Hello,

We sell pool equipment through dealers. Our largest retail customer reviews our range, and our rate of returns, with us every year. For next season it wants a cordless pool cleaning robot that brushes and vacuums the floor, the walls and the waterline. We plan for 20,000 a year.

It should suit private pools of up to 10 x 6 m and 2.5 m deep, and run for three hours on the floor per charge. It has to hold at least 2.5 litres of leaves and sand, and keep back grit of 0.15 mm and larger. Owners empty it at the pool's edge, with wet hands and no tools.

One adult lifts it out, by hand or with the hook on a 30 mm pool pole. It may therefore weigh 8 kg at most once the water has run out, and it should not take long to drain. Our storage box leaves 500 mm of length, 450 mm of width and 280 mm of height.

It works in chlorinated and salt water, is left in the sun, and drives through sand. Everything electrical must be tight to IP68 at 2.5 m. Children are often near: no finger may reach a moving pump blade, even while the robot is open for emptying, and the drives must stop when it leaves the water.

It must charge in under four hours from the charger that we already ship. That gives 29.4 V and 1.8 A, through a plug for two 3 mm pins, 10 mm apart.

Our dealers do the repairs. They need to change the battery, a drive motor or the pump with hand tools, without opening the housing of the control electronics.

Please send us your proposal.

# The design

**What the wall asks for**

The floor is the easy part. At 11 m/min with a 0.25 m lane, 60 m² takes about 22 minutes. The wall decides the layout, because the robot has to carry its own weight there with nothing to hold on to. I trim it with foam to about 0.35 kg under water (3.4 N), with a quarter of that on the front wheels. This is an estimate, to be checked in a tank.

The pump's jet has to supply the rest. At 15 m³/h (4.2 l/s) through a ring-shaped duct of 65 mm outside and 22 mm inside, the water leaves at 1.4 m/s and pushes with 4.2 × 1.4 = 5.9 N.

- **Straight-up jet.** It presses the robot to the wall with 5.9 N. At a friction of 0.5 that holds 2.9 N, so the robot slides down.
- **Jet tilted back by 45 degrees.** It gives 4.2 N towards the wall and 4.2 N upwards, which is more than the weight. I choose this one.

The nose must also leave the floor. About the tail's contact point, the wall's push and its friction lift with 4.2 × 82 + 2.1 × 393 = 1,170 N mm. Jet and weight hold down with 4.2 × 168 + 0.9 × 311 = 985 N mm. It climbs, but below a friction of about 0.39 it won't.

**Three points on the ground**

With under a newton on the front axle, four rigid wheels would leave one in the air on an uneven floor. I use two driven wheels of 164 mm in front and one free roller of 82 mm at the tail, 311 mm behind. Steering is by a difference in speed. The roller's tyre is crowned, so it scrubs less in a turn.

**Motors inside the brushes**

Two canned motors across the hull, behind the brushes, would add about 45 mm and bring the length to some 480 of the 500 mm. The brush rollers are hollow anyway, so each 36 mm gearmotor lies inside its own roller, in a fixed, sealed can. Both motor leads leave through the centre support, and none crosses a turning joint.

The motor turns the roller through a sliding coupling with 1 mm of float. The roller turns a spindle with a 21-tooth pinion, which drives 96 teeth moulded inside the wheel rim. With an internal gear, brush and wheel turn the same way. The fin tips run at 27 m/min against the wheel's 11, so they throw dirt back to the inlet.

Each motor gives 0.5 N m at 100 rpm. Through 96:21, less losses, that is 2.1 N m at the wheel. Grip on the wall can use only 2.1 N × 82 mm = 0.17 N m for both wheels together, so the reserve is there for twigs in the brush. A current limit holds the motor to 1 N m. That puts 1,000 / 15.75 = 63 N on a tooth, and about 19 MPa at its root over 7.4 mm of shared width. Acetal's fatigue limit is about 30 MPa, so it carries that, and water doesn't swell it as it would nylon.

A gear plate closes each wheel to within 0.6 mm, to keep sand off the teeth. The wheel has a ring of vents and the plate has one at the top, because trapped air would take load off the tyre.

**Pump and fingers**

A sealed 50 W motor turns a four-bladed impeller at 2,850 rpm, with 50 / 298 = 0.17 N m. Its 43 mm pitch would move about 21.5 m³/h without slip, so 15 is a fair expectation. Rings in the outlet and thirty bars round the intake leave slots of under 5 mm, and the bars guard the blades when the basket is out.

**Emptying from the top**

A dirt door underneath would mean turning over a wet 7 kg machine. Instead the hood lifts off against magnets of about 24 N, and the basket comes up by a handle. Since the hood comes off so easily, the carrying grip is in the main body. Its slot is 34 mm from front to back at the deck, with a lip for fingers or the pole's hook.

The basket is 197 × 140 mm at its rim and 124 mm deep. Less walls, draft and the inlet chimney, about 2.9 litres are free. Its mesh is 120 micron. The pump sucks from the whole hull, so I draw the long shell seams at 0.1 mm. Two rubber flaps cover 2,400 mm² of drain slots: suction shuts them, and the water's weight opens them when the robot is lifted.

**Battery and sealed boxes**

A 29.4 V charger means seven lithium-ion cells in series. On the floor the pump takes 1 A, each drive 0.25 A and the electronics up to 0.05 A, so 90% of 5 Ah lasts 4.5 / 1.55 = 2.9 hours. At full power it draws 4.5 A, which gives one hour.

Battery and electronics have a box each, low on either side of the pump, in flame-retardant PC-ABS. A 3 mm silicone gasket is squeezed by 24%, with screws about 30 mm apart. Every lead plugs in from outside, so both boxes are leak-tested on the bench and stay shut. A water sensor is to stop the drives in air. Foam beside the battery evens the load between the two tyres.

**Materials and moulds for 20,000 a year**

Thermoformed shells would not give screw bosses or close seams, so the plastic pieces are injection moulded.

- **ASA** for the outside, for the sun.
- **ABS** for the floor, the baffle and the roller cores.
- **Glass-filled PP** for gear plates, cans and pump covers, which must stay stiff when wet.
- **TPE** for tyres and brushes.
- **Stainless 316** for spindles and screws.

Walls are about 2.8 mm and drafted. Slides form the wheel wells. Where a sprue would show, it stands on an inner pad. Gaskets, flaps and mesh are die-cut. I buy the motors, battery, switch, sensor, charge socket, plugs and seals. The ball bearings are bought too, in acetal with glass balls, which don't rust.

**Building and repairing it**

The floor takes the tail roller, pump, boxes, switch, sensor and three of the floats. The finished shell comes down over them and is screwed on from below. The brush unit goes in from underneath, and its plugs are reached through the basket's well. Gear plates and wheels follow, then grille, flaps, basket and hood.

**Check against the brief**

- **Size:** met, for 500 × 450 × 280 mm. 436 mm long from brush to tail roller, 400 mm wide over the wheel caps, 246 mm high over the dial's button.
- **Mass:** met when dry, at 7 kg against 8. Water left inside must be weighed.
- **Dirt:** met, at about 2.9 litres against 2.5.
- **Grit of 0.15 mm:** missed for a small part of the flow. The mesh holds it back, but the hull's two 6 mm air vents and the 0.3 mm gap round the outlet grille let in some unfiltered water, at about 4% of the inlet's area. Each vent needs a rubber flap that opens only outward, and the grille a soft ring in its gap; the flaps may slow the draining. The long seams will vary by more than their 0.1 mm and need a soft cord.
- **Three hours on the floor:** just missed. The calculation gives 2.9 hours with a new battery, with no reserve, and time on walls shortens it. On the floor the pump must run 10% slower, which costs about a fifth of its suction: its current falls roughly with the cube of its speed, to 0.73 A, which gives 4.5 / 1.28 = 3.5 hours. Run time and pick-up of sand are to be tested.
- **Charging:** not shown. 5 / 1.8 = 2.8 hours at full current leave 1.2 for the finish, which the socket's diode slows; it must be timed. The two 3 mm pins are 10 mm apart, as asked.
- **Fingers:** to be tested with a child's test finger. The slots are under 5 mm wide, but behind the bars' open ends, beside the pump's cover, the room is slightly larger. A collar on the pump's front cover must close it, at a small cost in intake area.
- **Emptying without tools:** met, with about 24 N at the hood and 3 N at each ear of the basket. Wet hands are to be tried.
- **Pole hook, draining time, IP68 at 2.5 m, and the stop in air:** to be tested. The grip's lip must be worked out for a hull full of water. The sensor must sit higher: its pins, 38 mm up, stay wet until the hull has drained.
- **Walls and waterline:** to be tested. Slippery walls are the risk, and so is the weight of a nose that rises out of the water. The jet has 4.2 − 3.4 = 0.8 N to spare, which 80 cm³ above the surface uses up; the rest needs grip, still to be worked out, or a stronger jet.
- **Chlorine, salt, sun and sand:** open. Acetal must be aged in pool water, the gears run in sand, and the battery's heat in the sun measured.
- **Repairs:** met with screwdriver, hex key and spanner, as the control box stays shut. But battery and pump come out only after wheels, brushes and shell, and a new drive motor means resealing its can.

Other weak spots: up to 20 cm³ of air may stay in each wheel and cut its tyre's load from about 45 to 25 g, so the wheel disc needs vents near its edge. A strip of about 24 mm between the brushes is brushed only by overlapping lanes, so passes must shift by half a lane. The button's spring is of 304, which salt water may pit, so it must be wound from 316.

I have yet to put these changes into the model that follows. All of them hold up its release.

design.py (build123d, millimetres) builds the pieces and their assembly, and ends with product, the parts list, where each made piece names the folder of its shop programs. Its other words: bodies: what moves as one, the first standing still; joins: how the copies of a body hold; joints: a tree, each at 0 in the pose drawn; after: joints that move first; holds_by: the pair that keeps a setting, or hand, or load; loose: taken away before the rest moves; stops: copies that meet at the end of a range; couples: gears, screws, belts and cables; rolls: how it runs on the floor; springs: their two ends; cables: drawn only; order: each copy with the way it comes from, and how far; show: about six seconds of the product at work; comes_out: pulls right out; along: threaded on before the wire is fixed; yearly: how many are made in a year; spec: the ratings, loads, sizes and flows of such a product; drives: what moves each axis. Part 1 of 4:

FILE: design.py
import functools
import math
from itertools import accumulate

from build123d import *


# x runs across (the robot's left is +x), y to the rear from the front axle, z up.
CUT, KEEP = Mode.SUBTRACT, Mode.INTERSECT
BOTH = (1, -1)
BASE = (Align.CENTER, Align.CENTER, Align.MIN)

# ---------------------------------------------------------------- axes
WHEEL_R = AXLE_Z = 82
BRUSH_R = BRUSH_Z = 43
TAIL_R = TAIL_Z = 41
TAIL_Y = 311
MODULE, PINION_TEETH, RING_TEETH, BACKLASH = 1.5, 21, 96, 0.25
GEAR_CENTRES = MODULE * (RING_TEETH - PINION_TEETH) / 2
BRUSH_Y = -math.sqrt(GEAR_CENTRES**2 - (AXLE_Z - BRUSH_Z) ** 2)
OUTLET_Y, OUTLET_Z, OUTLET_R, OUTLET_PLAY, PUMP_TILT = 284, 141, 35, 0.3, 45
PUMP = Plane((0, OUTLET_Y, OUTLET_Z), x_dir=(1, 0, 0), z_dir=(0, math.sin(math.radians(PUMP_TILT)), math.cos(math.radians(PUMP_TILT))))
DIAL_Y, DIAL_Z = 222, 235

# ---------------------------------------------------------------- mouldings and their screws
WALL, GAP = 2.8, 0.1  # the pump sucks from the whole hull, so its long seams are no wider than the filter's mesh
BOSS_R, PILOT_R, CLEAR_R = 3.7, 1.35, 2  # for 3.5 mm thread-forming screws
SMALL_BOSS_R, SMALL_PILOT_R, SMALL_CLEAR_R = 3.1, 1.1, 1.7  # for 2.9 mm ones
TOWER_R, TOWER_BORE_R, SEAT, NEST = 6.6, 4.2, 2.6, 1.2  # hollow screw towers
MAGNET_R, MAGNET_H = 4, 3
COVE, RIB_COVE = WALL / 2, WALL / 4  # radii of the inside corners between walls, and at the roots of ribs and bosses
SHUT_OFF = 4  # degrees that an edge leans where the halves of a mould shut on it

# ---------------------------------------------------------------- skin
NOSE_R, NOSE_EDGE_Z = 70, 81
DECK_Z = AXLE_Z + NOSE_R
SKIRT_Z = 17
CHEEK_X, WELL_R = 150, 85.5
SEAM_Y, SEAM_LEAN = 110, 41  # where the hood's rear seam leaves the deck, and its lean
# Tilted planes: height at y = 0, and rise.
WAIST = (157, 0.32)
HEAD_EDGE = (181, 0.146)
SHELF = (222, -0.125)

# Haunches and skirt: y, then (x, z) from the skirt's edge up to the middle.
HAUNCH = [
    (30, [(190, 8), (172, 26), (158, 50), (150, 88), (147, 124), (139, 148), (112, 162), (0, 166)]),
    (75, [(190, 8), (172, 26), (158, 50), (150, 88), (147, 122), (138, 146), (112, 160), (0, 164)]),
    (115, [(188, 8), (171, 25), (158, 48), (150, 82), (146, 113), (137, 137), (112, 152), (0, 156)]),
    (160, [(181, 8), (167, 23), (156, 42), (149, 67), (145, 90), (137, 108), (112, 124), (0, 130)]),
    (205, [(166, 8), (156, 20), (148, 34), (142, 49), (137, 63), (129, 75), (105, 88), (0, 94)]),
    (240, [(144, 8), (139, 16), (134, 24), (129, 32), (123, 39), (114, 46), (92, 55), (0, 60)]),
    (272, [(108, 2), (105, 6), (102, 10), (98, 14), (93, 17), (86, 20), (70, 24), (0, 27)]),
]
# Flanks of the rear cover: z, then (x, y) from the front round the tail.
FLANK = [
    (5, [(141, 80), (140, 140), (134, 195), (117, 245), (91, 295), (62, 342), (36, 372), (0, 388)]),
    (75, [(139, 80), (138, 140), (131, 195), (114, 245), (88, 295), (60, 341), (35, 370), (0, 386)]),
    (120, [(133, 80), (132, 140), (125, 195), (110, 244), (85, 293), (57, 338), (33, 367), (0, 382)]),
    (152, [(125, 80), (123, 140), (117, 194), (104, 242), (80, 290), (53, 334), (31, 362), (0, 377)]),
    (182, [(111, 80), (110, 140), (105, 192), (94, 239), (73, 285), (48, 327), (28, 354), (0, 369)]),
    (230, [(86, 80), (85, 140), (83, 188), (75, 232), (59, 275), (39, 314), (23, 340), (0, 354)]),
]
# The back in side view, (y, z): its slope, and the tail's curl down to the floor.
BACK = [(120, 215), (157, 202), (203, 186), (240, 168), (275, 145), (303, 123), (323.5, 102), (334, 82), (337.3, 61)]
CURL = [(333, 44), (321, 29), (298, 17), (270, 12)]
# Rings: a tilted plane, then (x, y) from the front round to the rear.
REAR_NECK = [
    ((216, -0.335), [(80, 95), (122, 130), (124, 185), (110, 238), (82, 280), (43, 303), (0, 311)]),
    ((208, -0.235), [(70, 95), (104, 130), (104, 178), (91, 222), (67, 255), (36, 276), (0, 282)]),
    ((200, -0.12), [(66, 95), (99.5, 130), (97.5, 174), (83, 214), (60, 242), (32, 260), (0, 265)]),
    ((192, 0.0), [(65, 95), (96.3, 130), (93.2, 172), (79.5, 211), (57, 239), (30, 257), (0, 262)]),
    ((184, 0.146), [(65, 95), (96.5, 130), (93.5, 174), (82.5, 215), (61, 248), (31.5, 270), (0, 276)]),
]
HELMET = [
    ((150, 0.2), [(0, -11.5), (37.5, -7), (73, 9.5), (95, 43), (100, 96), (97, 152), (84, 209.5), (61, 246.5), (30.5, 268.5), (0, 274.5)]),
    ((168, 0.24), [(0, -7.5), (36.5, -3), (71.5, 12.5), (93.5, 44), (99, 96), (96, 152), (81.5, 208.5), (59, 244.5), (29.5, 266.5), (0, 272.5)]),
    ((179, 0.21), [(0, -0.5), (32, 3), (66, 16.5), (89.5, 46.5), (97, 97), (95, 152), (79.5, 206.5), (57, 243), (29, 264.5), (0, 270.5)]),
    ((204, 0.135), [(0, 4), (29, 8), (54, 23), (75, 53), (88, 98), (87, 152), (71.5, 204.5), (51, 238), (25, 258.5), (0, 263.5)]),
    ((252, 0.0), [(0, 14), (20, 18), (38, 32), (53, 59), (60, 100), (59, 151), (48.5, 199.5), (35, 229), (17, 245.5), (0, 250.5)]),
]
BROW = [(-20, 163), (-7, 168), (14, 178), (46, 192), (95, 207), (150, 215), (200, 218)]  # the lid's lower edge, (y, z)
# The top of lid and head: y, height in the middle, fall at the edge.
DOME_X = 110
DOME = [(-14, 169, 3), (15, 195, 4), (45, 216, 6), (80, 230, 8), (120, 236.5, 9), (165, 237.3, 9), (220, 234.5, 8), (290, 229, 6)]
COLLAR = [
    ((DECK_Z + 1, 0.0), [(0, -11), (42, -10.5), (75, -7.5), (95, 1), (107, 24), (116, 63), (122, 111), (121, 165), (99, 220)]),
    ((155, 0.15), [(0, -3.5), (36, -2), (66, 4), (85, 16), (98, 38), (107, 71), (112, 114), (110, 165), (90, 218)]),
    (WAIST, [(0, -1), (30, 3), (56, 13), (73, 28), (86, 49), (94, 78), (98, 118), (95, 165), (80, 215)]),
    ((164, 0.5), [(0, 3), (27, 7), (51, 17), (67, 32), (79, 52), (87, 80), (93, 118), (86.5, 163), (72, 210)]),
]
COLLAR_ROOM = [
    ((150, 0.0), [(0, -1), (33, 0), (63, 5), (87, 12), (103, 29), (114, 63), (120.5, 110), (119.5, 165), (97, 219)]),
    ((154, 0.15), [(0, 0.5), (32, 3.5), (60, 11), (80, 22), (94, 41), (103.5, 72), (109, 114), (107, 165), (87, 217)]),
    (WAIST, [(0, 2), (29, 6), (55, 16), (71, 30), (83.5, 50), (91, 79), (95, 118), (92, 165), (77, 214)]),
    ((164, 0.5), [(0, 6), (26, 10), (49.5, 19.5), (65, 34), (76.5, 53), (84, 81), (90, 118), (83.5, 163), (69, 209)]),
]
# The grooved band under the brow, which ends at BAND_Y.
BAND = [
    ((156, 0.32), [(0, 1), (29, 5), (55, 15), (71, 29), (83.5, 50), (90, 78), (93.3, 118), (94, 165), (84, 215)]),
    ((182, 0.34), [(0, -12), (33, -8), (61, 5), (79, 23), (88.5, 47), (93.3, 77), (95.3, 118), (95.5, 165), (86, 215)]),
]
BAND_Y = 117
# Fenders: x, then the radius about the axle at every 30 degrees, from 60 under the front over the top.
FENDER = [
    (120, [66, 66, 66, 66, 66, 66, 66, 72, 78, 78, 72]),
    (134, [69, 72, 71, 72.5, 75, 76, 77, 82, 85, 85, 83]),
    (146, [73, 78.5, 76, 79.5, 85, 86, 87, 88, 88.5, 88.5, 88]),
    (155, [74, 80.5, 78, 82, 88.5, 89.2, 89.2, 89.2, 89.2, 89.2, 89]),
    (168, [74, 80.5, 78, 82, 88.4, 88.9, 88.9, 88.9, 88.9, 88.9, 88.7]),
    (184, [74, 80.5, 78, 82, 88, 88.4, 88.4, 88.4, 88.4, 88.4, 88.2]),
]
FENDER_EDGE = [(185, 8), (149, -52)]  # its slanted front edge from above, (x, y)
CREST = [(-2, 212.5), (31, 224), (69, 233), (107, 237.6), (150, 238.4)]  # the seat of the blue strip, (y, z)
CREST_X, CREST_NOSE, CREST_CORNER = 8, [(17, 190), (2, 214)], 3
TOP_BLEND, GRIP_BLEND, FLANK_BLEND, NOSE_BEVEL = 3, 1.5, 2, 1.8  # round the top of hood and head, round the grip slot, along the back, and over the brushes
NECK_BLEND = 1.2  # in the crease between back and neck


# ---------------------------------------------------------------- modelling helpers
def rise(height, degrees):
    return abs(height) * math.tan(math.radians(degrees))


def pairs(*points):
    """Places on the left, with their mirror images."""
    return [(s * x, y) for x, y in points for s in BOTH]


def around(r, count, start=0):
    return [(r * math.cos(a), r * math.sin(a)) for a in (math.radians(start + 360 * k / count) for k in range(count))]


def height(plane, y):
    return plane[0] + plane[1] * y


def span(plane, points):
    return [plane.from_local_coords(p) for p in points]


def turned(*points, mode=Mode.ADD):
    """Revolves an outline (r, z) about Z; a third number rounds that corner."""
    with BuildSketch(Plane.XZ) as outline:
        Polygon(*(p[:2] for p in points), align=None)
        for r, z, radius in (p for p in points if len(p) > 2):
            fillet(outline.vertices().sort_by_distance((r, z, 0))[0], radius)
    revolve(outline.sketch, Axis.Z, mode=mode)


def nearest(part, *places):
    """The edge that runs nearest to each place."""
    return [part.edges().sort_by_distance(place)[0] for place in places]


def each_side(*places):
    return [(s * x, y, z) for x, y, z in places for s in BOTH]


def with_round_end(solid, way, r):
    """The solid, rounded at the rim of the face that lies furthest that way."""
    return solid.fillet(r, solid.faces().sort_by(Axis((0, 0, 0), way))[-1].edges())


def cone(r, z0, z1, draft=0.0, at=(0, 0), plane=Plane.XY):
    """Radius r at z0; it narrows toward z1 by the draft, or widens if that is negative."""
    start = Plane(plane.from_local_coords((*at, z0)), x_dir=plane.x_dir, z_dir=plane.z_dir * math.copysign(1, z1 - z0))
    return Solid.make_cone(r, r - rise(z1 - z0, draft), abs(z1 - z0), start) if draft else Solid.make_cylinder(r, abs(z1 - z0), start)


def posts(places, r, z0, z1, draft=-1.0, mode=Mode.ADD, plane=Plane.XY):
    """Bosses, with radius r at their tip z0."""
    add([cone(r, z0, z1, draft, at, plane) for at in places], mode=mode)


def holes(places, r, z0, z1, draft=0.0, plane=Plane.XY):
    """Holes, with radius r at their mouth z0."""
    posts(places, r, z0, z1, draft, CUT, plane)


def bores(places, *profile, plane=Plane.XY):
    """Stepped holes, by the (r, z) along their wall."""
    wall = [(0, profile[0][1]), *profile, (0, profile[-1][1])]
    tool = Solid.revolve(Face(Wire.make_polygon(span(Plane.XZ, wall))), 360, Axis.Z)
    add([plane * Pos(*at) * tool for at in places], mode=CUT)


def pilots(places, z0, z1, r=PILOT_R, plane=Plane.XY):
    """Pilot holes for thread-forming screws, with a lead-in at z0."""
    bores(places, (r + 0.5, z0), (r + 0.03, z0 + math.copysign(0.5, z1 - z0)), (r + 0.03 - rise(z1 - z0, 0.55), z1), plane=plane)


def tower_bores(places, z0, z1):
    """Hollows towers from below up to their screw seats, and nests the boss that stands on each at z1."""
    bores(places, (TOWER_BORE_R + rise(z1 - SEAT - z0, 1), z0), (TOWER_BORE_R, z1 - SEAT), (CLEAR_R, z1 - SEAT), (CLEAR_R, z1), (BOSS_R + 0.2, z1), (BOSS_R + 0.7, z1 + NEST))


def tapered(w, d, r, z0, z1, draft=0.0, at=(0, 0)):
    """A rounded block, w by d at z0, that narrows toward z1 by the draft."""
    def rim(z, inset):
        sharp = Wire.make_rect(w - 2 * inset, d - 2 * inset)
        return sharp.fillet_2d(max(r - inset, 0.2), sharp.vertices()).translate((*at, z))
    return Solid.make_loft([rim(z0, 0), rim(z1, rise(z1 - z0, draft))], ruled=True)


def prism(points, z0, z1, plane=Plane.XY):
    return Solid.extrude(Face(Wire.make_polygon(span(plane.offset(z0), points))), plane.z_dir * (z1 - z0))


def block(x0, x1, y0, y1, z0, z1):
    return Solid.make_box(abs(x1 - x0), abs(y1 - y0), abs(z1 - z0), Plane((min(x0, x1), min(y0, y1), min(z0, z1))))


def twins(shape):
    return [shape, shape.mirror(Plane.YZ)]


def about_axle(r, x0, x1):
    return cone(r, x0, x1, at=(0, AXLE_Z), plane=Plane.YZ)


def both_sides(half):
    """A half outline that ends on the middle line, with its other half."""
    return half + [Vector(-p.X, p.Y, p.Z) for p in half[-2::-1] if p.X]


def skin(sections, wall=0.0):
    """A smooth solid through flat sections, each a curve through points that a line shuts; with wall, the room inside it."""
    steps = [sum((s[i + 1] - s[i]).length for s in sections) ** 0.75 for i in range(len(sections[0]) - 1)]
    marks, wires = [s / sum(steps) for s in accumulate([0, *steps])], []
    for k, points in enumerate(sections):
        square = sum((a.cross(b) for a, b in zip(points, points[1:] + points[:1])), Vector()).normalized()
        curve = Edge.make_spline(points, parameters=marks).geom_adaptor()
        before, after = sections[max(k - 1, 0)], sections[min(k + 1, len(sections) - 1)]
        moved = []
        for i, p in enumerate(points):
            out, run = Vector(curve.DN(marks[i], 1)).cross(square).normalized(), after[i] - before[i]
            moved.append(p - out * wall * min(math.hypot(1, run.dot(out) / run.dot(square)), 3.5))
        wires.append(Wire([Edge.make_spline(moved, parameters=marks), Edge.make_line(moved[-1], moved[0])]))
    return Solid.make_loft(wires)


def rings(rows, wall=0.0, end="front"):
    """The body through rings, round at that end."""
    kept = lambda half: [p for p in half[::-1] if p[0]] + half[:1] if end == "front" else [p for p in half if p[0]] + half[-1:]
    return skin([both_sides([Vector(x, y, height(plane, y)) for x, y in kept(half)]) for plane, half in rows], wall)


def side_curve(points, wall=0.0):
    """A curve through (y, z) from front to rear, or one that lies wall under it."""
    points = span(Plane.YZ, points)
    curve = Edge.make_spline(points)
    return Edge.make_spline([p + Vector(0, t.Z, -t.Y) * wall for p, t in zip(points, map(curve.tangent_at, points))])


def across(curve, *corners, reach=220):
    """A side outline, the curve shut by lines through the corners (y, z), carried across the robot."""
    points = [curve @ 1, *span(Plane.YZ, corners), curve @ 0]
    outline = Wire([curve, *(Edge.make_line(a, b) for a, b in zip(points, points[1:]))])
    return Solid.extrude(Face(outline), (2 * reach, 0, 0)).translate((-reach, 0, 0))


def between(plane, low, high, y0=-150, y1=450):
    """What lies from low to high over a tilted plane."""
    return prism([(y0, height(plane, y0) + low), (y1, height(plane, y1) + low), (y1, height(plane, y1) + high), (y0, height(plane, y0) + high)], -220, 220, Plane.YZ)


def behind_seam(shift=0.0):
    return prism([(SEAM_Y + shift - rise(DECK_Z, SEAM_LEAN), 0), (450, 0), (450, 320), (SEAM_Y + shift + rise(320 - DECK_Z, SEAM_LEAN), 320)], -220, 220, Plane.YZ)


def above_brow(lift=0.0):
    return across(side_curve(BROW), (320, BROW[-1][1]), (320, 320), (BROW[0][0], 320)).translate((0, 0, lift))


@functools.cache
def haunch(wall=0.0):
    return skin([both_sides([Vector(x, y, z) for x, z in half]) for y, half in HAUNCH], wall)


@functools.cache
def flank(wall=0.0):
    return skin([both_sides([Vector(x, y, z) for x, y in half]) for z, half in FLANK], wall)


@functools.cache
def fender(wall=0.0):
    spot = lambda x, r, k: Vector(x, -r * math.cos(k * math.pi / 6), AXLE_Z + r * math.sin(k * math.pi / 6))
    return skin([[spot(x, radii[k + 2], k) for k in range(-2, 9)] for x, radii in FENDER], wall)


@functools.cache
def helmet(wall=0.0, end="front"):
    """The oval top that lid and head cap are cut from."""
    arches = []
    for k, (y, z, fall) in enumerate(DOME):
        before, after = DOME[max(k - 1, 0)], DOME[min(k + 1, len(DOME) - 1)]
        top = z - wall * math.hypot(1, (after[1] - before[1]) / (after[0] - before[0]))
        a, b, c, d = (DOME_X, y, top - fall), (-DOME_X, y, top - fall), (-DOME_X, y, 120), (DOME_X, y, 120)
        arches.append(Wire([Edge.make_spline([a, (0, y, top), b]), Edge.make_line(b, c), Edge.make_line(c, d), Edge.make_line(d, a)]))
    with BuildPart() as top:
        add(rings(HELMET, wall, end))
        add(Solid.make_loft(arches), mode=KEEP)
        if not wall:
            fillet(top.faces().sort_by(Axis.Z)[-1].edges().sort_by(SortBy.LENGTH)[-1], TOP_BLEND)
    return top.part


@functools.cache
def back(wall=0.0):
    """All that lies under the sloping back and inside the tail's curl."""
    return across(side_curve(BACK + CURL, wall), (0, CURL[-1][1] + wall), (0, BACK[0][1]))


# ---------------------------------------------------------------- body shell
GRIP = [(93, -14), (69, -48.5)]  # the grip slot's rear and front corners
# Fingers or the pole's hook pass under a lip into a trough, whose roof is the nose and whose floor is the baffle.
GRIP_FLOOR, LIP_Z, TROUGH_X = [(-48, 98), (-34, 110), (-10, 112)], 121, 60
GATE_Y, GATE_Z, GATE_R = -23, 106, 4  # a pad under the grip, where the sprue is drilled off
GATE_POINT = rise(GATE_R, 31)
BASKET_WELL = [(101, 12), (101, 157), (120, 161), (120, 196), (107, 246), (96, 268)]  # the opening in the deck
BODY_END_Y = 266
BAFFLE_SCREWS, BAFFLE_SCREW_Z = pairs((119, -30)), 122
DECK_SCREWS, DECK_SCREW_Z = pairs((131, 30)), 130
SKIRT_SCREWS, SKIRT_SCREW_Z = pairs((154, 105), (143, 188)), 24
LEDGE_SCREWS, LEDGE_SCREW_Z = pairs((111, 146)), 146
TAIL_SCREWS, TAIL_SCREW_Z = pairs((72, 274)), 122
HEAD_SCREWS, HEAD_SCREW_Z = pairs((54, 200), (29, 244)), 213
HOOD_MAGNETS, HOOD_FOOT_Z = pairs((110, 84)), 149.5
PLATE_SCREW_R, PLATE_SCREW_ANGLES, PLATE_BOSS_X = 45, (60, 135, -135, -60), 159
MESH_ANGLE = math.degrees(math.atan2(BRUSH_Z - AXLE_Z, BRUSH_Y))  # from the axle to the brush, seen from the left
SPINDLE_HOLE_R = 7
ARCH_X, ARCH_Z, TAIL_SEAM_Z = 44, 88, 62
PORT_Y, PORT_Z = 308, 78.5
PORT_FACE_X = 66
# Places on the left inside corners, which are rounded
BACK_CORNER, NECK_CORNER = (92, 263, 150), (76, 222, 178)
FENDER_CORNERS, GRIP_CORNERS = [(150, 89, 83), (156, 81, 48)], [(0, -16, 111.5), (0, -50, 127)]
CAP_RECESS, TETHER_Y = 1.3, 286.5


def plate_screws(turn=0.0):
    return [around(PLATE_SCREW_R, 1, turn + a)[0] for a in PLATE_SCREW_ANGLES]


def grip_shaft(wall=0.0):
    def rim(z):
        grow = wall - rise(DECK_Z - z, 3) * math.copysign(1, DECK_Z - z)
        (x0, y0), (x1, y1) = GRIP
        sharp = Wire.make_polygon([(x0 + 2 * grow, y0 + grow, z), (-x0 - 2 * grow, y0 + grow, z), (-x1 - grow / 2, y1 - grow, z), (x1 + grow / 2, y1 - grow, z)])
        return sharp.fillet_2d(6 + wall, sharp.vertices())
    return Solid.make_loft([rim(AXLE_Z), rim(DECK_Z + 15)], ruled=True)


def grip_pocket(wall=0.0):
    floor = [(y + 0.3 * wall, z - wall) for y, z in GRIP_FLOOR]
    return grip_shaft(wall) & prism([(-70, floor[0][1]), *floor, (0, floor[-1][1]), (0, 200), (-70, 200)], -120, 120, Plane.YZ)


def trough(wall=0.0):
    """The room in front of the grip's floor, under its lip; with wall, the outside of the ribs that shut it off from the hull."""
    front = GRIP[1][1] + rise(DECK_Z - GRIP_FLOOR[0][1], 3)
    if wall:
        return tapered(2 * (TROUGH_X + wall), 40, 1, AXLE_Z, GRIP_FLOOR[0][1] + 1, -0.6, (0, front + 1.6 - 20)) + tapered(2 * (TROUGH_X + wall), 40, 1, AXLE_Z, 140, -0.6, (0, front - 23))
    behind_lip = tapered(2 * TROUGH_X - 0.4, 40, 1, LIP_Z + 10, LIP_Z - 1, -0.6, (0, front - 20)) - grip_shaft(WALL)
    return tapered(2 * TROUGH_X, 40, 1, LIP_Z, AXLE_Z, -0.6, (0, front + 1 - 20)) - grip_shaft() + behind_lip


def about_brush(r, reach=220):
    return cone(r, -reach, reach, at=(BRUSH_Y, BRUSH_Z), plane=Plane.YZ)


def outside_cheek(gap=0.0):
    """What lies beyond the drafted inner face of the left cheek."""
    return prism([(CHEEK_X - 2.3 - gap, 0), (CHEEK_X - 4.1 - gap, 200), (260, 200), (260, 0)], -140, 140, Plane.XZ)


def nose(wall=0.0):
    """All that lies behind the round nose and under the deck."""
    r = NOSE_R - wall
    arc = Edge.make_three_point_arc(*span(Plane.YZ, [(-r, AXLE_Z), (-r * math.sqrt(0.5), AXLE_Z + r * math.sqrt(0.5)), (0, AXLE_Z + r)]))
    return across(arc, (300, AXLE_Z + r), (300, 0), (-r, 0))


def fender_room(wall, gap=0.0):
    """The room in the left fender, up to its cheek."""
    with BuildPart() as room:
        add(fender(wall + gap))
        add([outside_cheek(gap), block(0, 200, -100, 100, 0, NOSE_EDGE_Z - 20)], mode=CUT)
        fillet(room.faces().sort_by(Axis.X)[-1].edges().sort_by(SortBy.LENGTH)[-1], COVE - gap)
    return room.part


def hull(wall=0.0):
    """Nose, deck, haunches and fenders as one solid, or the room inside them."""
    with BuildPart() as bow:
        add(nose(wall))
        add(grip_pocket(wall), mode=CUT)
        fillet(bow.faces().filter_by(GeomType.CYLINDER).sort_by(SortBy.AREA)[-1].inner_wires()[0].edges(), COVE if wall else GRIP_BLEND)
    with BuildPart() as shape:
        add(block(-140, 140, -90, 45 - wall, 4, 200))
        add(prism([(41, DECK_Z + 4 - 1.4 * wall), (57, DECK_Z - 12 - 1.4 * wall), (57, 100), (41, 100)], wall - 142, 142 - wall, Plane.YZ))  # the deck runs out into the haunches
        add(haunch(wall))
        add(bow.part, mode=KEEP)
        for wing in twins(fender_room(wall) if wall else fender()):
            add(wing)
    return shape.part


def body_room(wall):
    with BuildPart() as cheek:
        add([about_axle(WELL_R + wall, 130, 230), block(130, 230, -120, -1, 0, 190)])
        add(outside_cheek(), mode=KEEP)
    with BuildPart() as room:
        add(hull(wall))
        with BuildSketch(Plane.XZ.offset(-40)):  # the opening for the brush
            with Locations((0, NOSE_EDGE_Z - 50)):
                RectangleRounded(2 * CHEEK_X - 1, 100, 11)
        extrude(amount=170)
        add(twins(cheek.part), mode=CUT)
    return room.part


def make_main_body():
    with BuildPart() as room:
        add(body_room(WALL))
        add(trough(2) - about_brush(BAFFLE_R + BAFFLE_T + GAP), mode=CUT)
        add(trough() & nose(WALL))
        posts([(0, GATE_Y)], GATE_R + 1, GATE_Z, GATE_Z + 4, mode=CUT)
        posts(BAFFLE_SCREWS, BOSS_R, BAFFLE_SCREW_Z, 170, mode=CUT)
        posts(DECK_SCREWS, BOSS_R, DECK_SCREW_Z, 175, mode=CUT)
        posts(SKIRT_SCREWS, BOSS_R, SKIRT_SCREW_Z, 110, mode=CUT)
        posts(HOOD_MAGNETS, MAGNET_R + 3.6, HOOD_FOOT_Z - MAGNET_H - 2, DECK_Z, mode=CUT)
    with BuildPart() as body:
        add(hull())
        add(twins(with_round_end(cone(WELL_R - 0.3, CHEEK_X, 200, -0.8, (0, AXLE_Z), Plane.YZ), (-1, 0, 0), COVE)), mode=CUT)
        (x0, y0), (x1, y1) = FENDER_EDGE
        add(twins(prism([(x0, y0), (x1 + 1.5, y1), (x1 + 1.5, -100), (210, -100), (210, y0)], AXLE_Z, 200)), mode=CUT)
        posts(LEDGE_SCREWS, TOWER_R, LEDGE_SCREW_Z + NEST, 120)
        add(room.part, mode=CUT)
        add(tapered(2 * FENDER[1][0] - 1, 20, 1, NOSE_EDGE_Z, NOSE_EDGE_Z + NOSE_BEVEL + 0.4, 45, (0, NOSE_BEVEL - NOSE_R - 10)), mode=CUT)
        bores([(0, GATE_Y)], (GATE_R, GATE_Z), (0.01, GATE_Z + GATE_POINT))
        add(prism([*BASKET_WELL, (96, 300), (-96, 300), *((-x, y) for x, y in BASKET_WELL[::-1])], 0, 200), mode=CUT)
        add([block(-220, 220, -120, 320, -20, SKIRT_Z), block(-220, 220, BODY_END_Y, 320, 0, 60)], mode=CUT)
        fillet(nearest(body, *each_side(*FENDER_CORNERS), *GRIP_CORNERS), COVE)
        tower_bores(LEDGE_SCREWS, 115, LEDGE_SCREW_Z)
        pilots(BAFFLE_SCREWS, BAFFLE_SCREW_Z, BAFFLE_SCREW_Z + 18)
        pilots(DECK_SCREWS, DECK_SCREW_Z, DECK_SCREW_Z + 17)
        pilots(SKIRT_SCREWS, SKIRT_SCREW_Z, SKIRT_SCREW_Z + 23)
        holes(HOOD_MAGNETS, MAGNET_R + 1.5, HOOD_FOOT_Z, DECK_Z + 1, -12)
        holes(HOOD_MAGNETS, MAGNET_R + 0.03, HOOD_FOOT_Z, HOOD_FOOT_Z - MAGNET_H)
        for s in BOTH:
            seats = [(y, AXLE_Z + z) for y, z in plate_screws(MESH_ANGLE)]
            posts(seats, BOSS_R, s * PLATE_BOSS_X, s * (CHEEK_X - 1), plane=Plane.YZ)
            pilots(seats, s * PLATE_BOSS_X, s * (PLATE_BOSS_X - 10.6), plane=Plane.YZ)
            holes([(BRUSH_Y, BRUSH_Z)], SPINDLE_HOLE_R, s * (CHEEK_X + 1), s * (CHEEK_X - 5), plane=Plane.YZ)
    return body.part


def cap_outline(grow=0.0):
    """The flat rubber cap over the charge port with its tether, carried through the left flank."""
    with BuildSketch(Plane.YZ.offset(55)) as outline:
        with Locations((PORT_Y, PORT_Z)):
            Ellipse(23 + grow, 26.5 + grow)
            Rectangle(28 + 2 * grow, 60, mode=KEEP)
        with Locations((TETHER_Y + 4, PORT_Z)):
            RectangleRounded(17 + 2 * grow, 20 + 2 * grow, 2)
    return Solid.extrude(outline.sketch.face(), (55, 0, 0))


def port_oval(w, h, x0, x1, draft=0.0):
    """An upright oval along the charge port's axis."""
    return Plane.YZ * tapered(w, h, w / 2 - 0.5, x0, x1, draft, (PORT_Y, PORT_Z))


def port_hole():
    return port_oval(18.4, 28.4, 60, 110, -1.5)


def tail_opening():
    return tapered(2 * ARCH_X - 1.6, 100, 1, ARCH_Z, 0, -SHUT_OFF, (0, 340))


def rump(wall=0.0):
    """The rear of the body, sloping back and neck between the flanks, or the room inside it."""
    with BuildPart() as shape:
        add(back(wall))
        if wall:
            add(block(-200, 200, 90, 350, 0, TAIL_SEAM_Z))
        add(rings(REAR_NECK, wall, "rear"))
        add(flank(wall), mode=KEEP)
        if not wall:
            fillet(shape.edges().filter_by(lambda edge: (edge @ 0).X * (edge @ 1).X > 0 and edge.bounding_box().max.Y > TAIL_Y), FLANK_BLEND)
    return shape.part


def make_rear_cover():
    with BuildPart() as room:
        add(rump(WALL))
        fillet(nearest(room, *each_side(BACK_CORNER)), COVE)
        add(between(SHELF, -WALL, 0, 164, 300), mode=CUT)
        fillet(room.edges(Select.NEW).sort_by(SortBy.LENGTH)[-2:], COVE)
        posts(LEDGE_SCREWS, BOSS_R, LEDGE_SCREW_Z, 195, mode=CUT)
        posts(TAIL_SCREWS, BOSS_R, TAIL_SCREW_Z, 160, mode=CUT)
    with BuildPart() as recess:
        add(cap_outline(0.2))
        add(flank(CAP_RECESS), mode=CUT)
    with BuildPart() as cover:
        add(rump())
        add(room.part, mode=CUT)
        add(behind_seam(GAP), mode=KEEP)
        add(between(HEAD_EDGE, 0, 100), mode=CUT)
        add(haunch(-GAP), mode=CUT)
        add(block(-200, 200, 0, 320, 0, SKIRT_Z), mode=CUT)
        add(tail_opening(), mode=CUT)
        holes([(0, 0)], OUTLET_R + OUTLET_PLAY, -12, 24, plane=PUMP)
        add(recess.part, mode=CUT)
        add(port_hole(), mode=CUT)
        holes([(TETHER_Y, PORT_Z)], 1.5, 80, 110, plane=Plane.YZ)
        for x, y in HEAD_SCREWS:
            posts([(x, y)], TOWER_R, HEAD_SCREW_Z + NEST, height(SHELF, y) - WALL / 2)
        tower_bores(HEAD_SCREWS, 185, HEAD_SCREW_Z)
        holes([(0, DIAL_Y - 10)], 12, 185, 205)  # the dial's lead and plug pass here
        pilots(LEDGE_SCREWS, LEDGE_SCREW_Z, LEDGE_SCREW_Z + 26)
        pilots(TAIL_SCREWS, TAIL_SCREW_Z, TAIL_SCREW_Z + 20)
        fillet(nearest(cover, *each_side(NECK_CORNER)), NECK_BLEND)
    return cover.part


def make_port_cap():
    with BuildPart() as fin:  # the cap is pulled by it
        with BuildSketch(Plane.XY.offset(PORT_Z - 3)):
            Polygon((87.5, 295), (84, 295), (73, 316), (85.5, 320), (89, 317.5), align=None)
        extrude(amount=6)
        add(prism([(72, PORT_Z - 2.6), (90, PORT_Z - 0.5), (90, PORT_Z + 0.5), (72, PORT_Z + 2.6)], -330, -290, Plane.XZ), mode=KEEP)
    with BuildPart() as flap:
        add(cap_outline())
        add(port_oval(17, 27, PORT_FACE_X - 5, 100))
        add(flank(CAP_RECESS - 1.6), mode=KEEP)
        add(fin.part)
    with BuildPart() as under:
        add(flank(CAP_RECESS - 0.05))
        add(port_oval(17, 27, PORT_FACE_X - 4, 101), mode=CUT)
        holes([(TETHER_Y, PORT_Z)], 1.6, 86.5, 110, plane=Plane.YZ)
    with BuildPart() as cap:
        add(flap.part)
        add(under.part, mode=CUT)
        add(port_oval(13.2, 23.2, PORT_FACE_X - 5, PORT_FACE_X + 4), mode=CUT)
        posts([(TETHER_Y, PORT_Z)], 2.3, 87.3, 84.8, 22, plane=Plane.YZ)  # the tether's barb
    return cap.part


# ---------------------------------------------------------------- head cap and dial
DIAL_R, DIAL_H, DIAL_RIBS, DIAL_NOTCHES, DIAL_STEM_R = 18, 10.5, 72, 12, 10
DIAL_BUSH_Z = 223
DIAL_SEAT_R, DIAL_SEAT_Z, DIAL_LEAD_IN = DIAL_STEM_R + 1.85, DIAL_Z - 3.8, (1.8, 18)  # the O-ring's seat, and the length and angle of its lead-in (ISO 3601-2)
POD_SCREWS, POD_Z = pairs((27, DIAL_Y + 6)), 215  # off the middle, so that the pod fits one way only
POCKET_X, POCKET_Y, POCKET_Z, POCKET_CORNER = 47, (134, 153, 183), 213, 9  # the finger pocket: its end, its lip and its mouth
POCKET_ROOF = [(POCKET_Y[0] - 1, 232.6), (POCKET_Y[2] + 20, 233.4)]
AIR_VENTS, AIR_VENT_R = pairs((18, 229.4)), 3  # under the pocket's lip, as (x, z): the hull's air leaves here
BUTTON_R, BUTTON_STROKE, BUTTON_WELL_Z = 12, 1.5, 4
SENSE_R = 14


def tongue(gap=0.0):
    """The part of the top that goes with the lid, round its finger pocket; with gap, the drafted notch for it."""
    y, z = POCKET_Y[2] + gap, POCKET_Z - 3
    lean = rise(1, 0.7) if gap else 0
    return prism([(100, z - 10), (y - 10 * lean, z - 10), (y + 50 * lean, z + 50), (100, z + 50)], -POCKET_X - 4 - gap, POCKET_X + 4 + gap, Plane.YZ)


def tongue_notch():
    """In the head cap. Under the skin its sides lean in by 3 degrees, for the halves of the mould shut on them."""
    x, low, high = POCKET_X + 4 + GAP, POCKET_Z - 3, 232
    side = [(x - rise(high - low, 3), low), (x, high), (x, 250)]
    return tongue(GAP) & prism(side + [(-a, z) for a, z in side[::-1]], -200, -100, Plane.XZ)


def make_head_cap():
    dial, top = [(0, DIAL_Y)], DIAL_Z + 0.4
    with BuildPart() as room:
        add(helmet(WALL, "rear"))
        fillet(room.edges().sort_by(SortBy.LENGTH)[-2], COVE)
        posts(POD_SCREWS, SMALL_BOSS_R, POD_Z, 240, mode=CUT)
        posts(dial, DIAL_STEM_R + 3.2, DIAL_BUSH_Z, 240, mode=CUT)
        fillet(room.edges(Select.NEW), COVE)
        add(tapered(2 * POCKET_X + 13, 2.6, 0.3, POCKET_Z - 3, 240, -0.9, (0, POCKET_Y[2] + 1)), mode=CUT)
        fillet(room.edges(Select.NEW), RIB_COVE)
    with BuildPart() as seat:
        mouth, throat = DIAL_SEAT_R + rise(*DIAL_LEAD_IN), top - DIAL_LEAD_IN[0]
        turned((0, DIAL_SEAT_Z), (DIAL_SEAT_R, DIAL_SEAT_Z), (DIAL_SEAT_R, throat, 1), (mouth, top, 0.3), (mouth + 1, top), (mouth + 1, top + 1), (0, top + 1))
    with BuildPart() as cap:
        add(helmet(0, "rear"))
        add(between(HEAD_EDGE, 0, 100), mode=KEEP)
        posts(dial, DIAL_R + 1, top, DIAL_Z - 3, -45)
        add(room.part, mode=CUT)
        add(behind_seam(GAP), mode=KEEP)
        add(tongue_notch(), mode=CUT)
        holes(dial, DIAL_STEM_R + 0.15, DIAL_BUSH_Z, DIAL_Z + 1, -0.5)
        with Locations(*dial):
            add(seat.part, mode=CUT)
        for x, y in around(DIAL_R + 7, 4, 45):  # the four time marks
            with Locations(Pos(x, DIAL_Y + y, DIAL_Z - 1.3 - 0.065 * y) * Rot(0, 0, math.degrees(math.atan2(y, x)))):
                Box(4, 1.2, 3, align=BASE, mode=CUT)
        add([cone(BOSS_R, HEAD_SCREW_Z, 240, -1, at) & helmet(1, "rear") for at in HEAD_SCREWS])
        pilots(HEAD_SCREWS, HEAD_SCREW_Z, HEAD_SCREW_Z + 16.5)
        pilots(POD_SCREWS, POD_Z, POD_Z + 14, SMALL_PILOT_R)
    return cap.part


STEM_END = DIAL_BUSH_Z - DIAL_Z - 4.6  # the clip's seat, under the dial's foot
STEM_TIP, NECK_R, NECK_H, NECK_FLAT = STEM_END - 1.8, DIAL_STEM_R - 0.5, 4, 8.8
CLIP_R, CLIP_H, DIAL_MAGNET = DIAL_STEM_R + 2.6, 3.8, (2, 3)


def make_dial():
    with BuildPart() as dial:
        turned((DIAL_R, 0), (DIAL_R - 0.15, DIAL_H - 2), (DIAL_R - 1.4, DIAL_H - 0.6), (BUTTON_R + 1.2, DIAL_H), (BUTTON_R + 0.4, DIAL_H), (BUTTON_R + 0.33, BUTTON_WELL_Z), (6.6, BUTTON_WELL_Z),
               (6.4, STEM_END + 7), (3.3, STEM_END + 7), (3.3, STEM_END + 4), (7.6, STEM_END + 4), (7.7, STEM_TIP), (NECK_R - 0.1, STEM_TIP), (DIAL_STEM_R - 0.05, STEM_END - 0.3),
               (DIAL_STEM_R - 0.05, STEM_END), (NECK_R, STEM_END), (NECK_R, STEM_END + NECK_H), (DIAL_STEM_R, STEM_END + NECK_H),
               (DIAL_STEM_R + 0.12, 0), (BUTTON_R + 2, 0), (BUTTON_R + 2.1, DIAL_H - 3.2), (DIAL_R - 2.2, DIAL_H - 3.2), (DIAL_R - 2, 0))
        posts(around(DIAL_R - 0.05, DIAL_RIBS), 0.55, 0, DIAL_H - 2.2, 0.6)
        with PolarLocations(0, DIAL_NOTCHES, 15):
            add(block(DIAL_R - 1.8, DIAL_R + 1, -0.5, 0.5, DIAL_H - 1.6, DIAL_H), mode=CUT)
        add(block(NECK_FLAT, 12, -6, 6, STEM_TIP, STEM_END + NECK_H), mode=CUT)  # the flat that turns the clip
        add(block(-0.5, 0.5, -DIAL_R + 2, -BUTTON_R - 1.8, DIAL_H - 0.9, DIAL_H), mode=CUT)  # the pointer
        holes(around(5.4, 6), 0.9, STEM_END + 4, STEM_END + 7)  # the lamps shine through these
    return dial.part


def make_dial_clip():
    """A split ring that snaps over the barb of the dial's stem: it keeps the dial in and carries its magnet.."""
    with BuildPart() as clip:
        with BuildSketch():
            Circle(CLIP_R)
            with Locations((0, -SENSE_R)):
                Circle(4)
            with Locations((0, CLIP_R)):
                Rectangle(2, 8, mode=CUT)
        extrude(amount=CLIP_H)
        add(cone(NECK_R + 0.05, 0, CLIP_H, -0.6) - block(NECK_FLAT + 0.05, 12, -6, 6, 0, CLIP_H), mode=CUT)
        holes([(0, -SENSE_R)], DIAL_MAGNET[0] + 0.04, CLIP_H, CLIP_H - DIAL_MAGNET[1])
    return clip.part


BUTTON_Z = BUTTON_WELL_Z + BUTTON_STROKE
BUTTON_SKIRT_R = BUTTON_R - 0.25  # the stem guides the button, and the skirt's gate runs clear of the well


def make_button():
    with BuildPart() as button:
        r, top, end = BUTTON_SKIRT_R, DIAL_H + 0.3, STEM_END + 4
        turned((0, top), (r - 0.7, top), (r - 0.06, top - 0.7), (r, BUTTON_Z), (r - 1.8, BUTTON_Z), (r - 1.9, top - 2.2, RIB_COVE),
               (3.3, top - 2.2, RIB_COVE), (3.05, end), (0, end))
        pilots([(0, 0)], end, top - 3, SMALL_PILOT_R)
    return button.part


SPRING_R, SPRING_WIRE, SPRING_LENGTH = 5.5, 0.7, DIAL_H + 0.3 - 2.2 - (STEM_END + 7)


def make_button_spring():
    with BuildPart() as spring:
        Cylinder(SPRING_R, SPRING_LENGTH, align=BASE)
        Cylinder(SPRING_R - SPRING_WIRE, SPRING_LENGTH, align=BASE, mode=CUT)
    return spring.part


POD_R, POD_H, POD_LEDGE, DIAL_BOARD_R, DIAL_LEAD_Y = 21.5, 12, 5, 18.8, -9
DIAL_BOARD_FLAT = 17.2  # it clocks the board in its pod


def pod_key(play=0.0):
    """The flat in the pod's seat, from the pod's own top."""
    y = DIAL_BOARD_FLAT + 0.1 - play
    return prism([(y, -1), (y + 0.15, -POD_H), (POD_R, -POD_H), (POD_R, -1)], -10, 10, Plane.YZ)


def make_dial_pod():
    """A clear cup under the dial, in which the Hall board is potted.."""
    with BuildPart() as pod:
        turned((0, 0), (POD_R, 0), (POD_R + 0.1, -2.5), (POD_R - 0.1, -POD_H), (DIAL_BOARD_R + 0.4, -POD_H), (DIAL_BOARD_R + 0.2, -POD_LEDGE), (DIAL_BOARD_R - 0.8, -POD_LEDGE), (DIAL_BOARD_R - 0.9, -1.8, 1), (0, -1.8))
        add(pod_key() & cone(POD_R - 1, 0, -POD_H))
        ears = [(x, y - DIAL_Y) for x, y in POD_SCREWS]
        add([tapered(13, 9, 4, 0, -2.5, -1, (x - math.copysign(1.8, x), y)) for x, y in ears])
        holes(ears, SMALL_CLEAR_R, 0, -3)
    return pod.part


# ---------------------------------------------------------------- hood
LID_SCREWS = [(pairs((36, 32)), 183), (pairs((68, 96)), 206)]  # places and height
STRIP_H = 1.6
BROW_LAND = (1.4, 0.5)  # the brow's sharp edge is broken this far up the skin and along its foot
LID_GATE = (0, 160, POCKET_Z - WALL - 0.8)  # a pad under the finger pocket, where the sprue is drilled off
CREST_ROOT, BAND_ROOT, PLATE_ROOT = (8.5, 79, 229.5), (0, 0.5, 157), (0, 0.5, 154.5)  # places on inside corners, which are rounded
HOOD_FLOAT = [(26, 22), (26, 42), (66, 42), (80, 62), (84, 86), (59, 86), (59, 115)]  # its left edge, round the lid's screws


def crest(inset=0.0, top=0.0, depth=34):
    """The fin on the lid, from depth under its seat to top above it."""
    x0, x1 = CREST_X - inset - rise(top, 5), CREST_X - inset + rise(depth, 5)
    if inset:
        x0, x1 = CREST_X - inset + rise(top, 1), CREST_X - inset - rise(depth, 1)
    (y0, z0), (y1, z1) = CREST_NOSE
    lean, shift = (y1 - y0) / (z1 - z0), inset * 1.2
    with BuildPart() as fin:
        add(Solid.make_loft([Wire.make_polygon([(x0, y, z + top), (-x0, y, z + top), (-x1, y, z - depth), (x1, y, z - depth)]) for y, z in CREST]))
        add(prism([(y0 + shift - 20 * lean, z0 - 20), (y0 + shift + 40 * lean, z0 + 40), (y0 + shift + 40 * lean, 260), (CREST[-1][0] - 1 - 12 * inset, 260), (CREST[-1][0] - 1 - 12 * inset, z0 - 20)], -30, 30, Plane.YZ), mode=KEEP)
        front = fin.faces().filter_by(lambda face: face.normal_at().Y < -0.7 and face.normal_at().Z < -0.3)[0]
        fillet([edge for edge in front.edges() if abs(edge.center().X) > 1], CREST_CORNER - inset)
    return fin.part


def finger_pocket(wall=0.0):
    """Open to the rear, with the lid's top reaching over its front end as a lip."""
    y0, _, y1 = POCKET_Y
    return Plane.XZ * tapered(2 * (POCKET_X + wall), 44 + 2 * wall, 6 + wall, -y1 - 20, wall - y0, 1, (0, POCKET_Z + 22))

def make_lid():
    y0, lip, y1 = POCKET_Y
    with BuildPart() as scoop:
        add(finger_pocket())
        add(prism([*POCKET_ROOF, (y1 + 20, 270), (y0 - 1, 270)], -60, 60, Plane.YZ), mode=CUT)
        fillet(scoop.faces().sort_by(Axis.Y)[0].edges(), COVE)
        mouth = (0, (lip + y1 + 20) / 2)
        add(tapered(2 * POCKET_X - 1, y1 + 20 - lip, POCKET_CORNER, 232, 245, -1, mouth))
        add(tapered(2 * POCKET_X - 1.6, y1 + 19.4 - lip, POCKET_CORNER - 0.3, 234.4, 240, -25, mouth))
        posts(AIR_VENTS, AIR_VENT_R, 5 - y0, -y0 - 1, plane=Plane.XZ)
    with BuildPart() as tray:
        add(tapered(2 * (POCKET_X + WALL), y1 - y0 + 3 * WALL, 3, POCKET_Z - WALL, 245, -1, (0, (y0 + y1 + WALL) / 2)))
    with BuildPart() as room:
        add(helmet(WALL))
        fillet(room.faces().sort_by(Axis.Z)[-1].edges().sort_by(SortBy.LENGTH)[-1], COVE)
        add(tray.part, mode=CUT)
        fillet(room.edges(Select.NEW).filter_by(lambda edge: edge.center().Z > POCKET_Z + 10), COVE)
    with BuildPart() as rear:
        add(behind_seam())
        add(tongue(), mode=CUT)
    with BuildPart() as under_brow:
        add(block(-150, 150, -50, 300, 100, 260))
        add([above_brow(), block(-POCKET_X - 4, POCKET_X + 4, 100, y1 + 1, 200, 270)], mode=CUT)
    with BuildPart() as trough:
        add(crest(2.2, 2))
        add(helmet(0.4), mode=CUT)
        fillet(trough.edges(Select.NEW), RIB_COVE)
    with BuildPart() as lid:
        add(helmet())
        add(crest())
        add(room.part, mode=CUT)
        add([rear.part, under_brow.part], mode=CUT)
        chamfer(nearest(lid, (0, *BROW[1])), *BROW_LAND, reference=lid.faces().sort_by_distance((0, BROW[1][0], BROW[2][1]))[0])
        fillet(nearest(lid, *each_side(CREST_ROOT)), RIB_COVE)
        add([scoop.part, trough.part], mode=CUT)
        x, y, z = LID_GATE
        posts([(x, y)], GATE_R + 1, z, POCKET_Z - 1)
        bores([(x, y)], (GATE_R, z), (0.01, z + GATE_POINT))
        for places, z in LID_SCREWS:
            add([cone(BOSS_R, z, 240, -1, at) & helmet(1) for at in places])
            pilots(places, z, z + 19)
    return lid.part


def make_lid_strip():
    with BuildPart() as strip:
        add(crest(0, STRIP_H, 0))
        add(block(-20, 20, -20, CREST_NOSE[1][0], 200, 230), mode=CUT)
    return strip.part


def over_plate(low, end):
    """What lies over the collar's plate, from low up, in front of a wall at end that leans back."""
    z = height(WAIST, end) + low
    return prism([(-150, height(WAIST, -150) + low), (end, z), (end + rise(260 - z, 1), 260), (-150, 260)], -220, 220, Plane.YZ)


def collar_room(shrink=0.0):
    return rings(COLLAR_ROOM, shrink) - over_plate(-WALL - shrink, BAND_Y + WALL + shrink)


def make_lid_collar():
    neck, hollow = rings(COLLAR), collar_room()
    with BuildPart() as well:
        add(rings(BAND, WALL))
        add(over_plate(0, BAND_Y), mode=KEEP)
        fillet(well.faces().filter_by(lambda face: face.normal_at().Z < -0.9)[0].edges(), COVE)
    with BuildPart() as room:
        add(hollow)
        posts(HOOD_MAGNETS, MAGNET_R + 1.2, HOOD_FOOT_Z, 185, -1, mode=CUT)
    with BuildPart() as collar:
        add(neck - over_plate(0, BAND_Y))
        extrude(neck.faces().filter_by(Plane.XY).sort_by(Axis.Z)[0], 1, dir=(0, 0, -1))
        add(rings(BAND) & over_plate(-0.5, BAND_Y + 1))
        add(well.part, mode=CUT)
        add(room.part, mode=CUT)
        add([above_brow(), behind_seam()], mode=CUT)
        fillet(nearest(collar, BAND_ROOT), RIB_COVE)
        fillet(nearest(collar, PLATE_ROOT), COVE)
        posts(HOOD_MAGNETS, MAGNET_R + 1.2, HOOD_FOOT_Z, DECK_Z, -1)
        for places, z in LID_SCREWS:
            posts(places, TOWER_R, z + NEST, height(WAIST, places[0][1]) - 2.4)
            fillet(collar.edges(Select.NEW).sort_by(SortBy.LENGTH)[-2:], RIB_COVE)
            tower_bores(places, height(WAIST, places[0][1]) - 6, z)
        holes(HOOD_MAGNETS, MAGNET_R + 0.03, HOOD_FOOT_Z, HOOD_FOOT_Z + MAGNET_H)
        add([hollow & cone(MAGNET_R - 0.8, HOOD_FOOT_Z + MAGNET_H, 185, 1, at) for at in HOOD_MAGNETS], mode=CUT)
        holes(pairs((18, 16)), 3, 150, 195)  # air and water pass here
    return collar.part


def make_hood_float():
    """Closed-cell foam between the collar's plate and the lid.."""
    with BuildPart() as foam:
        with BuildSketch(Plane.XY.offset(160)) as outline:
            Polygon(*HOOD_FLOAT, *((-x, y) for x, y in HOOD_FLOAT[::-1]), align=None)
            fillet(outline.vertices(), 4)
        extrude(amount=80, taper=2)
        add(between(WAIST, 0, 100), mode=KEEP)
        add(helmet(WALL + 0.3), mode=KEEP)
    return foam.part


# ---------------------------------------------------------------- wheels; z of these pieces is the distance from the robot's middle
RIM_R, RIM_Z = (77.5, 77), (153, 190.5)  # radius and place of its two ends
TYRE_RIBS, TYRE_RIB_W, TYRE_R, TYRE_Z, TYRE_KEYS = 44, 5, 79.6, (152.5, 195.5), 6
TEETH_Z, WEB_Z = (161, 169), 173
PLATE_R, PLATE_WEB_Z = 74, 156.4  # the gear plate fills the rim to 0.6, which keeps the sand from the teeth
WHEEL_BEARING, HUB_BEARING, WHEEL_BEARING_Z = (20, 23.8, 32, 7), (17, 21.2, 30, 7), (164, 179)  # 6804 and 6903: bore, inner ring, outside, width
SPINDLE_BEARING, SPINDLE_BEARING_Z = (8, 12, 22, 7), CHEEK_X + 0.4  # 608
# A wheel's air leaves by holes just inside the ring gear, through the rim's web and the gear plate's, and by a notch in the plate's rim
VENT_CIRCLE_R, VENT_R, VENT_NOTCH = 65.5, 4, (12, 2.8)  # the notch's width and depth
VENT_ANGLES = (90 - MESH_ANGLE, MESH_ANGLE - 90)  # on the gear plate: its top on the left side, and on the right
PLATE_RIB_R = (10.5, 67.5)  # the ribs end short of the plate's rim, so that air rises past them
STUB_END = WHEEL_BEARING_Z[1] + HUB_BEARING[3]
DISC_R, DISC_Z = 72.5, (193, 195.5)
STAR, STAR_H = [(-16, 57.5), (0, 70), (4, 26)], 3.6  # one arm of the cap: (angle, radius)
INNER_STAR = [(-13, 40), (-8, 46), (3, 16)]
DISC_SCREWS, DISC_SEAT_Z = around(31, 3, -14), 186  # under the arms
RIM_GATE = around(25, 1, 46)[0]  # a stub beside the hub that the sprue is cut from, clear of tyre and disc
CAP_HOOKS, HOOK_TURNS, HOOK_Z, HOOK_BARB = around(49, 3, -8), (-43, 137, -43), 187.5, 0.6  # the barb's back slopes at 45 degrees, so that the cap pries off
PRESS = 0.045  # a bearing seat is this much tight a side; the rings lie between shoulders, so a slack moulding does no harm
TYRE_STRETCH, STRETCH = 0.99, 0.978  # the bores of the drive tyres, and of brush sleeves and tail tyre, as shares of their seats
SEAT_LEAD, SEAT_SHOULDER, STUB_LEAD, STUB_SHOULDER = 0.4, 0.7, 0.3, 1.6
SHAFT_R, SHAFT_FLAT = 4, 3  # 8 mm shafts with a flat, 7 across


def gear_outline(teeth, addendum, dedendum, thicker):
    """Involute teeth at 20 degrees, one of them on +X."""
    pitch = MODULE * teeth / 2
    base, tip, root = pitch * math.cos(math.radians(20)), pitch + addendum * MODULE, pitch - dedendum * MODULE
    involute = lambda r: math.tan(a := math.acos(min(base / r, 1))) - a
    half = lambda r: (math.pi * MODULE / 2 + thicker) / (2 * pitch) + involute(pitch) - involute(r)
    spot = lambda r, a: Vector(r * math.cos(a), r * math.sin(a))
    edges = []
    for k in range(teeth):
        a, b = 2 * math.pi * k / teeth, 2 * math.pi * (k + 1) / teeth
        start = max(base, root)
        up, down = ([spot(r, a + s * half(r)) for r in (start, (start + tip) / 2, tip)] for s in (-1, 1))
        line = [down[0], spot(root, a + half(root)), spot(root, b - half(root)), spot(start, b - half(start))]
        edges += [Edge.make_three_point_arc(*up), Edge.make_line(up[2], down[2]), Edge.make_three_point_arc(*down[::-1])]
        edges += [Edge.make_line(p, q) for p, q in zip(line, line[1:]) if (p - q).length > 1e-6]
    return Face(Wire(edges))


def d_bore(z0, z1, draft=0.0):
    """A bore for a flatted shaft, which opens toward z1 by the draft."""
    flat, grow = SHAFT_FLAT + 0.03, rise(z1 - z0, draft)
    add(cone(SHAFT_R + 0.03, z0, z1, -draft) - prism([(flat, z0), (flat + grow, z1), (10, z1), (10, z0)], -10, 10, Plane.XZ), mode=CUT)


def keys(r, z0, z1, size):
    """The half-round keys between rim and tyre, broader at z1."""
    return [cone(size, z1, z0, 0.6, at) for at in around(r, TYRE_KEYS, 30)]


def make_wheel_rim():
    (r0, r1), (z0, z1), seat, small = RIM_R, RIM_Z, WHEEL_BEARING[2] / 2 - PRESS, HUB_BEARING[2] / 2 - PRESS
    inner, outer = WHEEL_BEARING_Z[0] + WHEEL_BEARING[3], WHEEL_BEARING_Z[1]
    with BuildPart() as rim:
        turned((r0, z0), (r1, z1), (r1 - 2.4, z1), (r1 - 2.8, TEETH_Z[1] + 3, COVE), (68, TEETH_Z[1] + 3, COVE), (65, WEB_Z + 3, 3 * COVE), (small + 2.8, WEB_Z + 3, COVE), (small + 2.6, STUB_END),
               (small + SEAT_LEAD, STUB_END), (small, STUB_END - SEAT_LEAD), (small, outer), (small - SEAT_SHOULDER, outer), (small - SEAT_SHOULDER + 0.1, WEB_Z),
               (seat - SEAT_SHOULDER, inner), (seat, inner), (seat, WHEEL_BEARING_Z[0] + SEAT_LEAD),
               (seat + SEAT_LEAD, WHEEL_BEARING_Z[0]), (seat + 2.4, WHEEL_BEARING_Z[0]), (seat + 2.6, WEB_Z, COVE), (63.5, WEB_Z, COVE), (66.5, TEETH_Z[1], 3 * COVE), (70, TEETH_Z[1]), (70, TEETH_Z[0]),
               (PLATE_R + 0.6, TEETH_Z[0], 0.6), (PLATE_R + 0.7, z0))
        with BuildSketch(Plane.XY.offset(TEETH_Z[0])) as gaps:
            add(gear_outline(RING_TEETH, 1.25, 0.9, BACKLASH / 2))
            Circle(60, mode=CUT)
        extrude(gaps.sketch, TEETH_Z[1] - TEETH_Z[0], dir=(0, 0, 1), mode=CUT)
        for k in range(6):  # ribs from the hub out
            with Locations(Rot(0, 0, 16 + 60 * k)):
                add(tapered(59, 1.8, 0.5, WEB_Z + 10, WEB_Z - 1.5, -1, (46, 0)) - cone(65, TEETH_Z[1], WEB_Z + 1))
        posts(DISC_SCREWS, SMALL_BOSS_R, DISC_SEAT_Z, WEB_Z + 2)
        pilots(DISC_SCREWS, DISC_SEAT_Z, WEB_Z + 2.5, SMALL_PILOT_R)
        posts([RIM_GATE], 1.9, z1, WEB_Z + 2)
        holes(around(VENT_CIRCLE_R, 6, 46), VENT_R, TEETH_Z[1] - 1, WEB_Z + 4)  # vents and drains
        add(keys(r1 + 1.2, z1 - 17, z1 + 1, 2.2), mode=CUT)
    return rim.part


def make_tyre():
    (r0, r1), (z0, z1) = RIM_R, TYRE_Z
    with BuildPart() as tread:
        with BuildSketch(Plane.XY.offset(z0)):
            with PolarLocations(TYRE_R + 1, TYRE_RIBS):
                Trapezoid(TYRE_RIB_W + 2, 4, 68, rotation=-90)
        extrude(amount=z1 - z0 - 2)
        turned((70, z0), (WHEEL_R, z0), (WHEEL_R - 0.4, z1 - 6), (WHEEL_R - 1.2, z1 - 3.5), (TYRE_R - 0.8, z1 - 2.2), (70, z1 - 2.2), mode=KEEP)
    with BuildPart() as tyre:
        turned((r0 * TYRE_STRETCH, z0), (TYRE_R + 0.2, z0), (TYRE_R - 0.2, z1 - 2), (TYRE_R - 2, z1), (DISC_R + 0.3, z1), (DISC_R + 0.2, DISC_Z[0]), (DISC_R - 2.5, DISC_Z[0]),
               (DISC_R - 2.5, RIM_Z[1]), (r1 * TYRE_STRETCH, RIM_Z[1]))
        add(tread.part)
        add(keys(r1 * TYRE_STRETCH + 1.2, RIM_Z[1] - 16, RIM_Z[1] + 1, 2.1))
    return tyre.part


def hook_places():
    """Each has its origin on the face of a hook, and its X the way that the barb points."""
    return [Pos(*at) * Rot(0, 0, turn) for at, turn in zip(CAP_HOOKS, HOOK_TURNS)]


def make_wheel_disc():
    z0, z1 = DISC_Z
    with BuildPart() as disc:
        turned((0, z0), (DISC_R, z0), (DISC_R, z1 - 0.9), (DISC_R - 3.5, z1), (0, z1))
        posts(DISC_SCREWS, 5.2, DISC_SEAT_Z, z0 + 1)
        add([place * tapered(5.6, 9, 1.5, HOOK_Z, z0 + 1, -1, (-0.95, 0)) for place in hook_places()])
        bores(DISC_SCREWS, (3.4, z1), (3.2, DISC_SEAT_Z + 2), (SMALL_CLEAR_R, DISC_SEAT_Z + 2), (SMALL_CLEAR_R, DISC_SEAT_Z))
        add([place * tapered(1.95, 5.2, 0.2, HOOK_Z, z1, -1, (-0.95, 0)) for place in hook_places()], mode=CUT)
    return disc.part


def star(arm):
    return [around(r, 1, 120 * k + a)[0] for k in range(3) for a, r in arm]
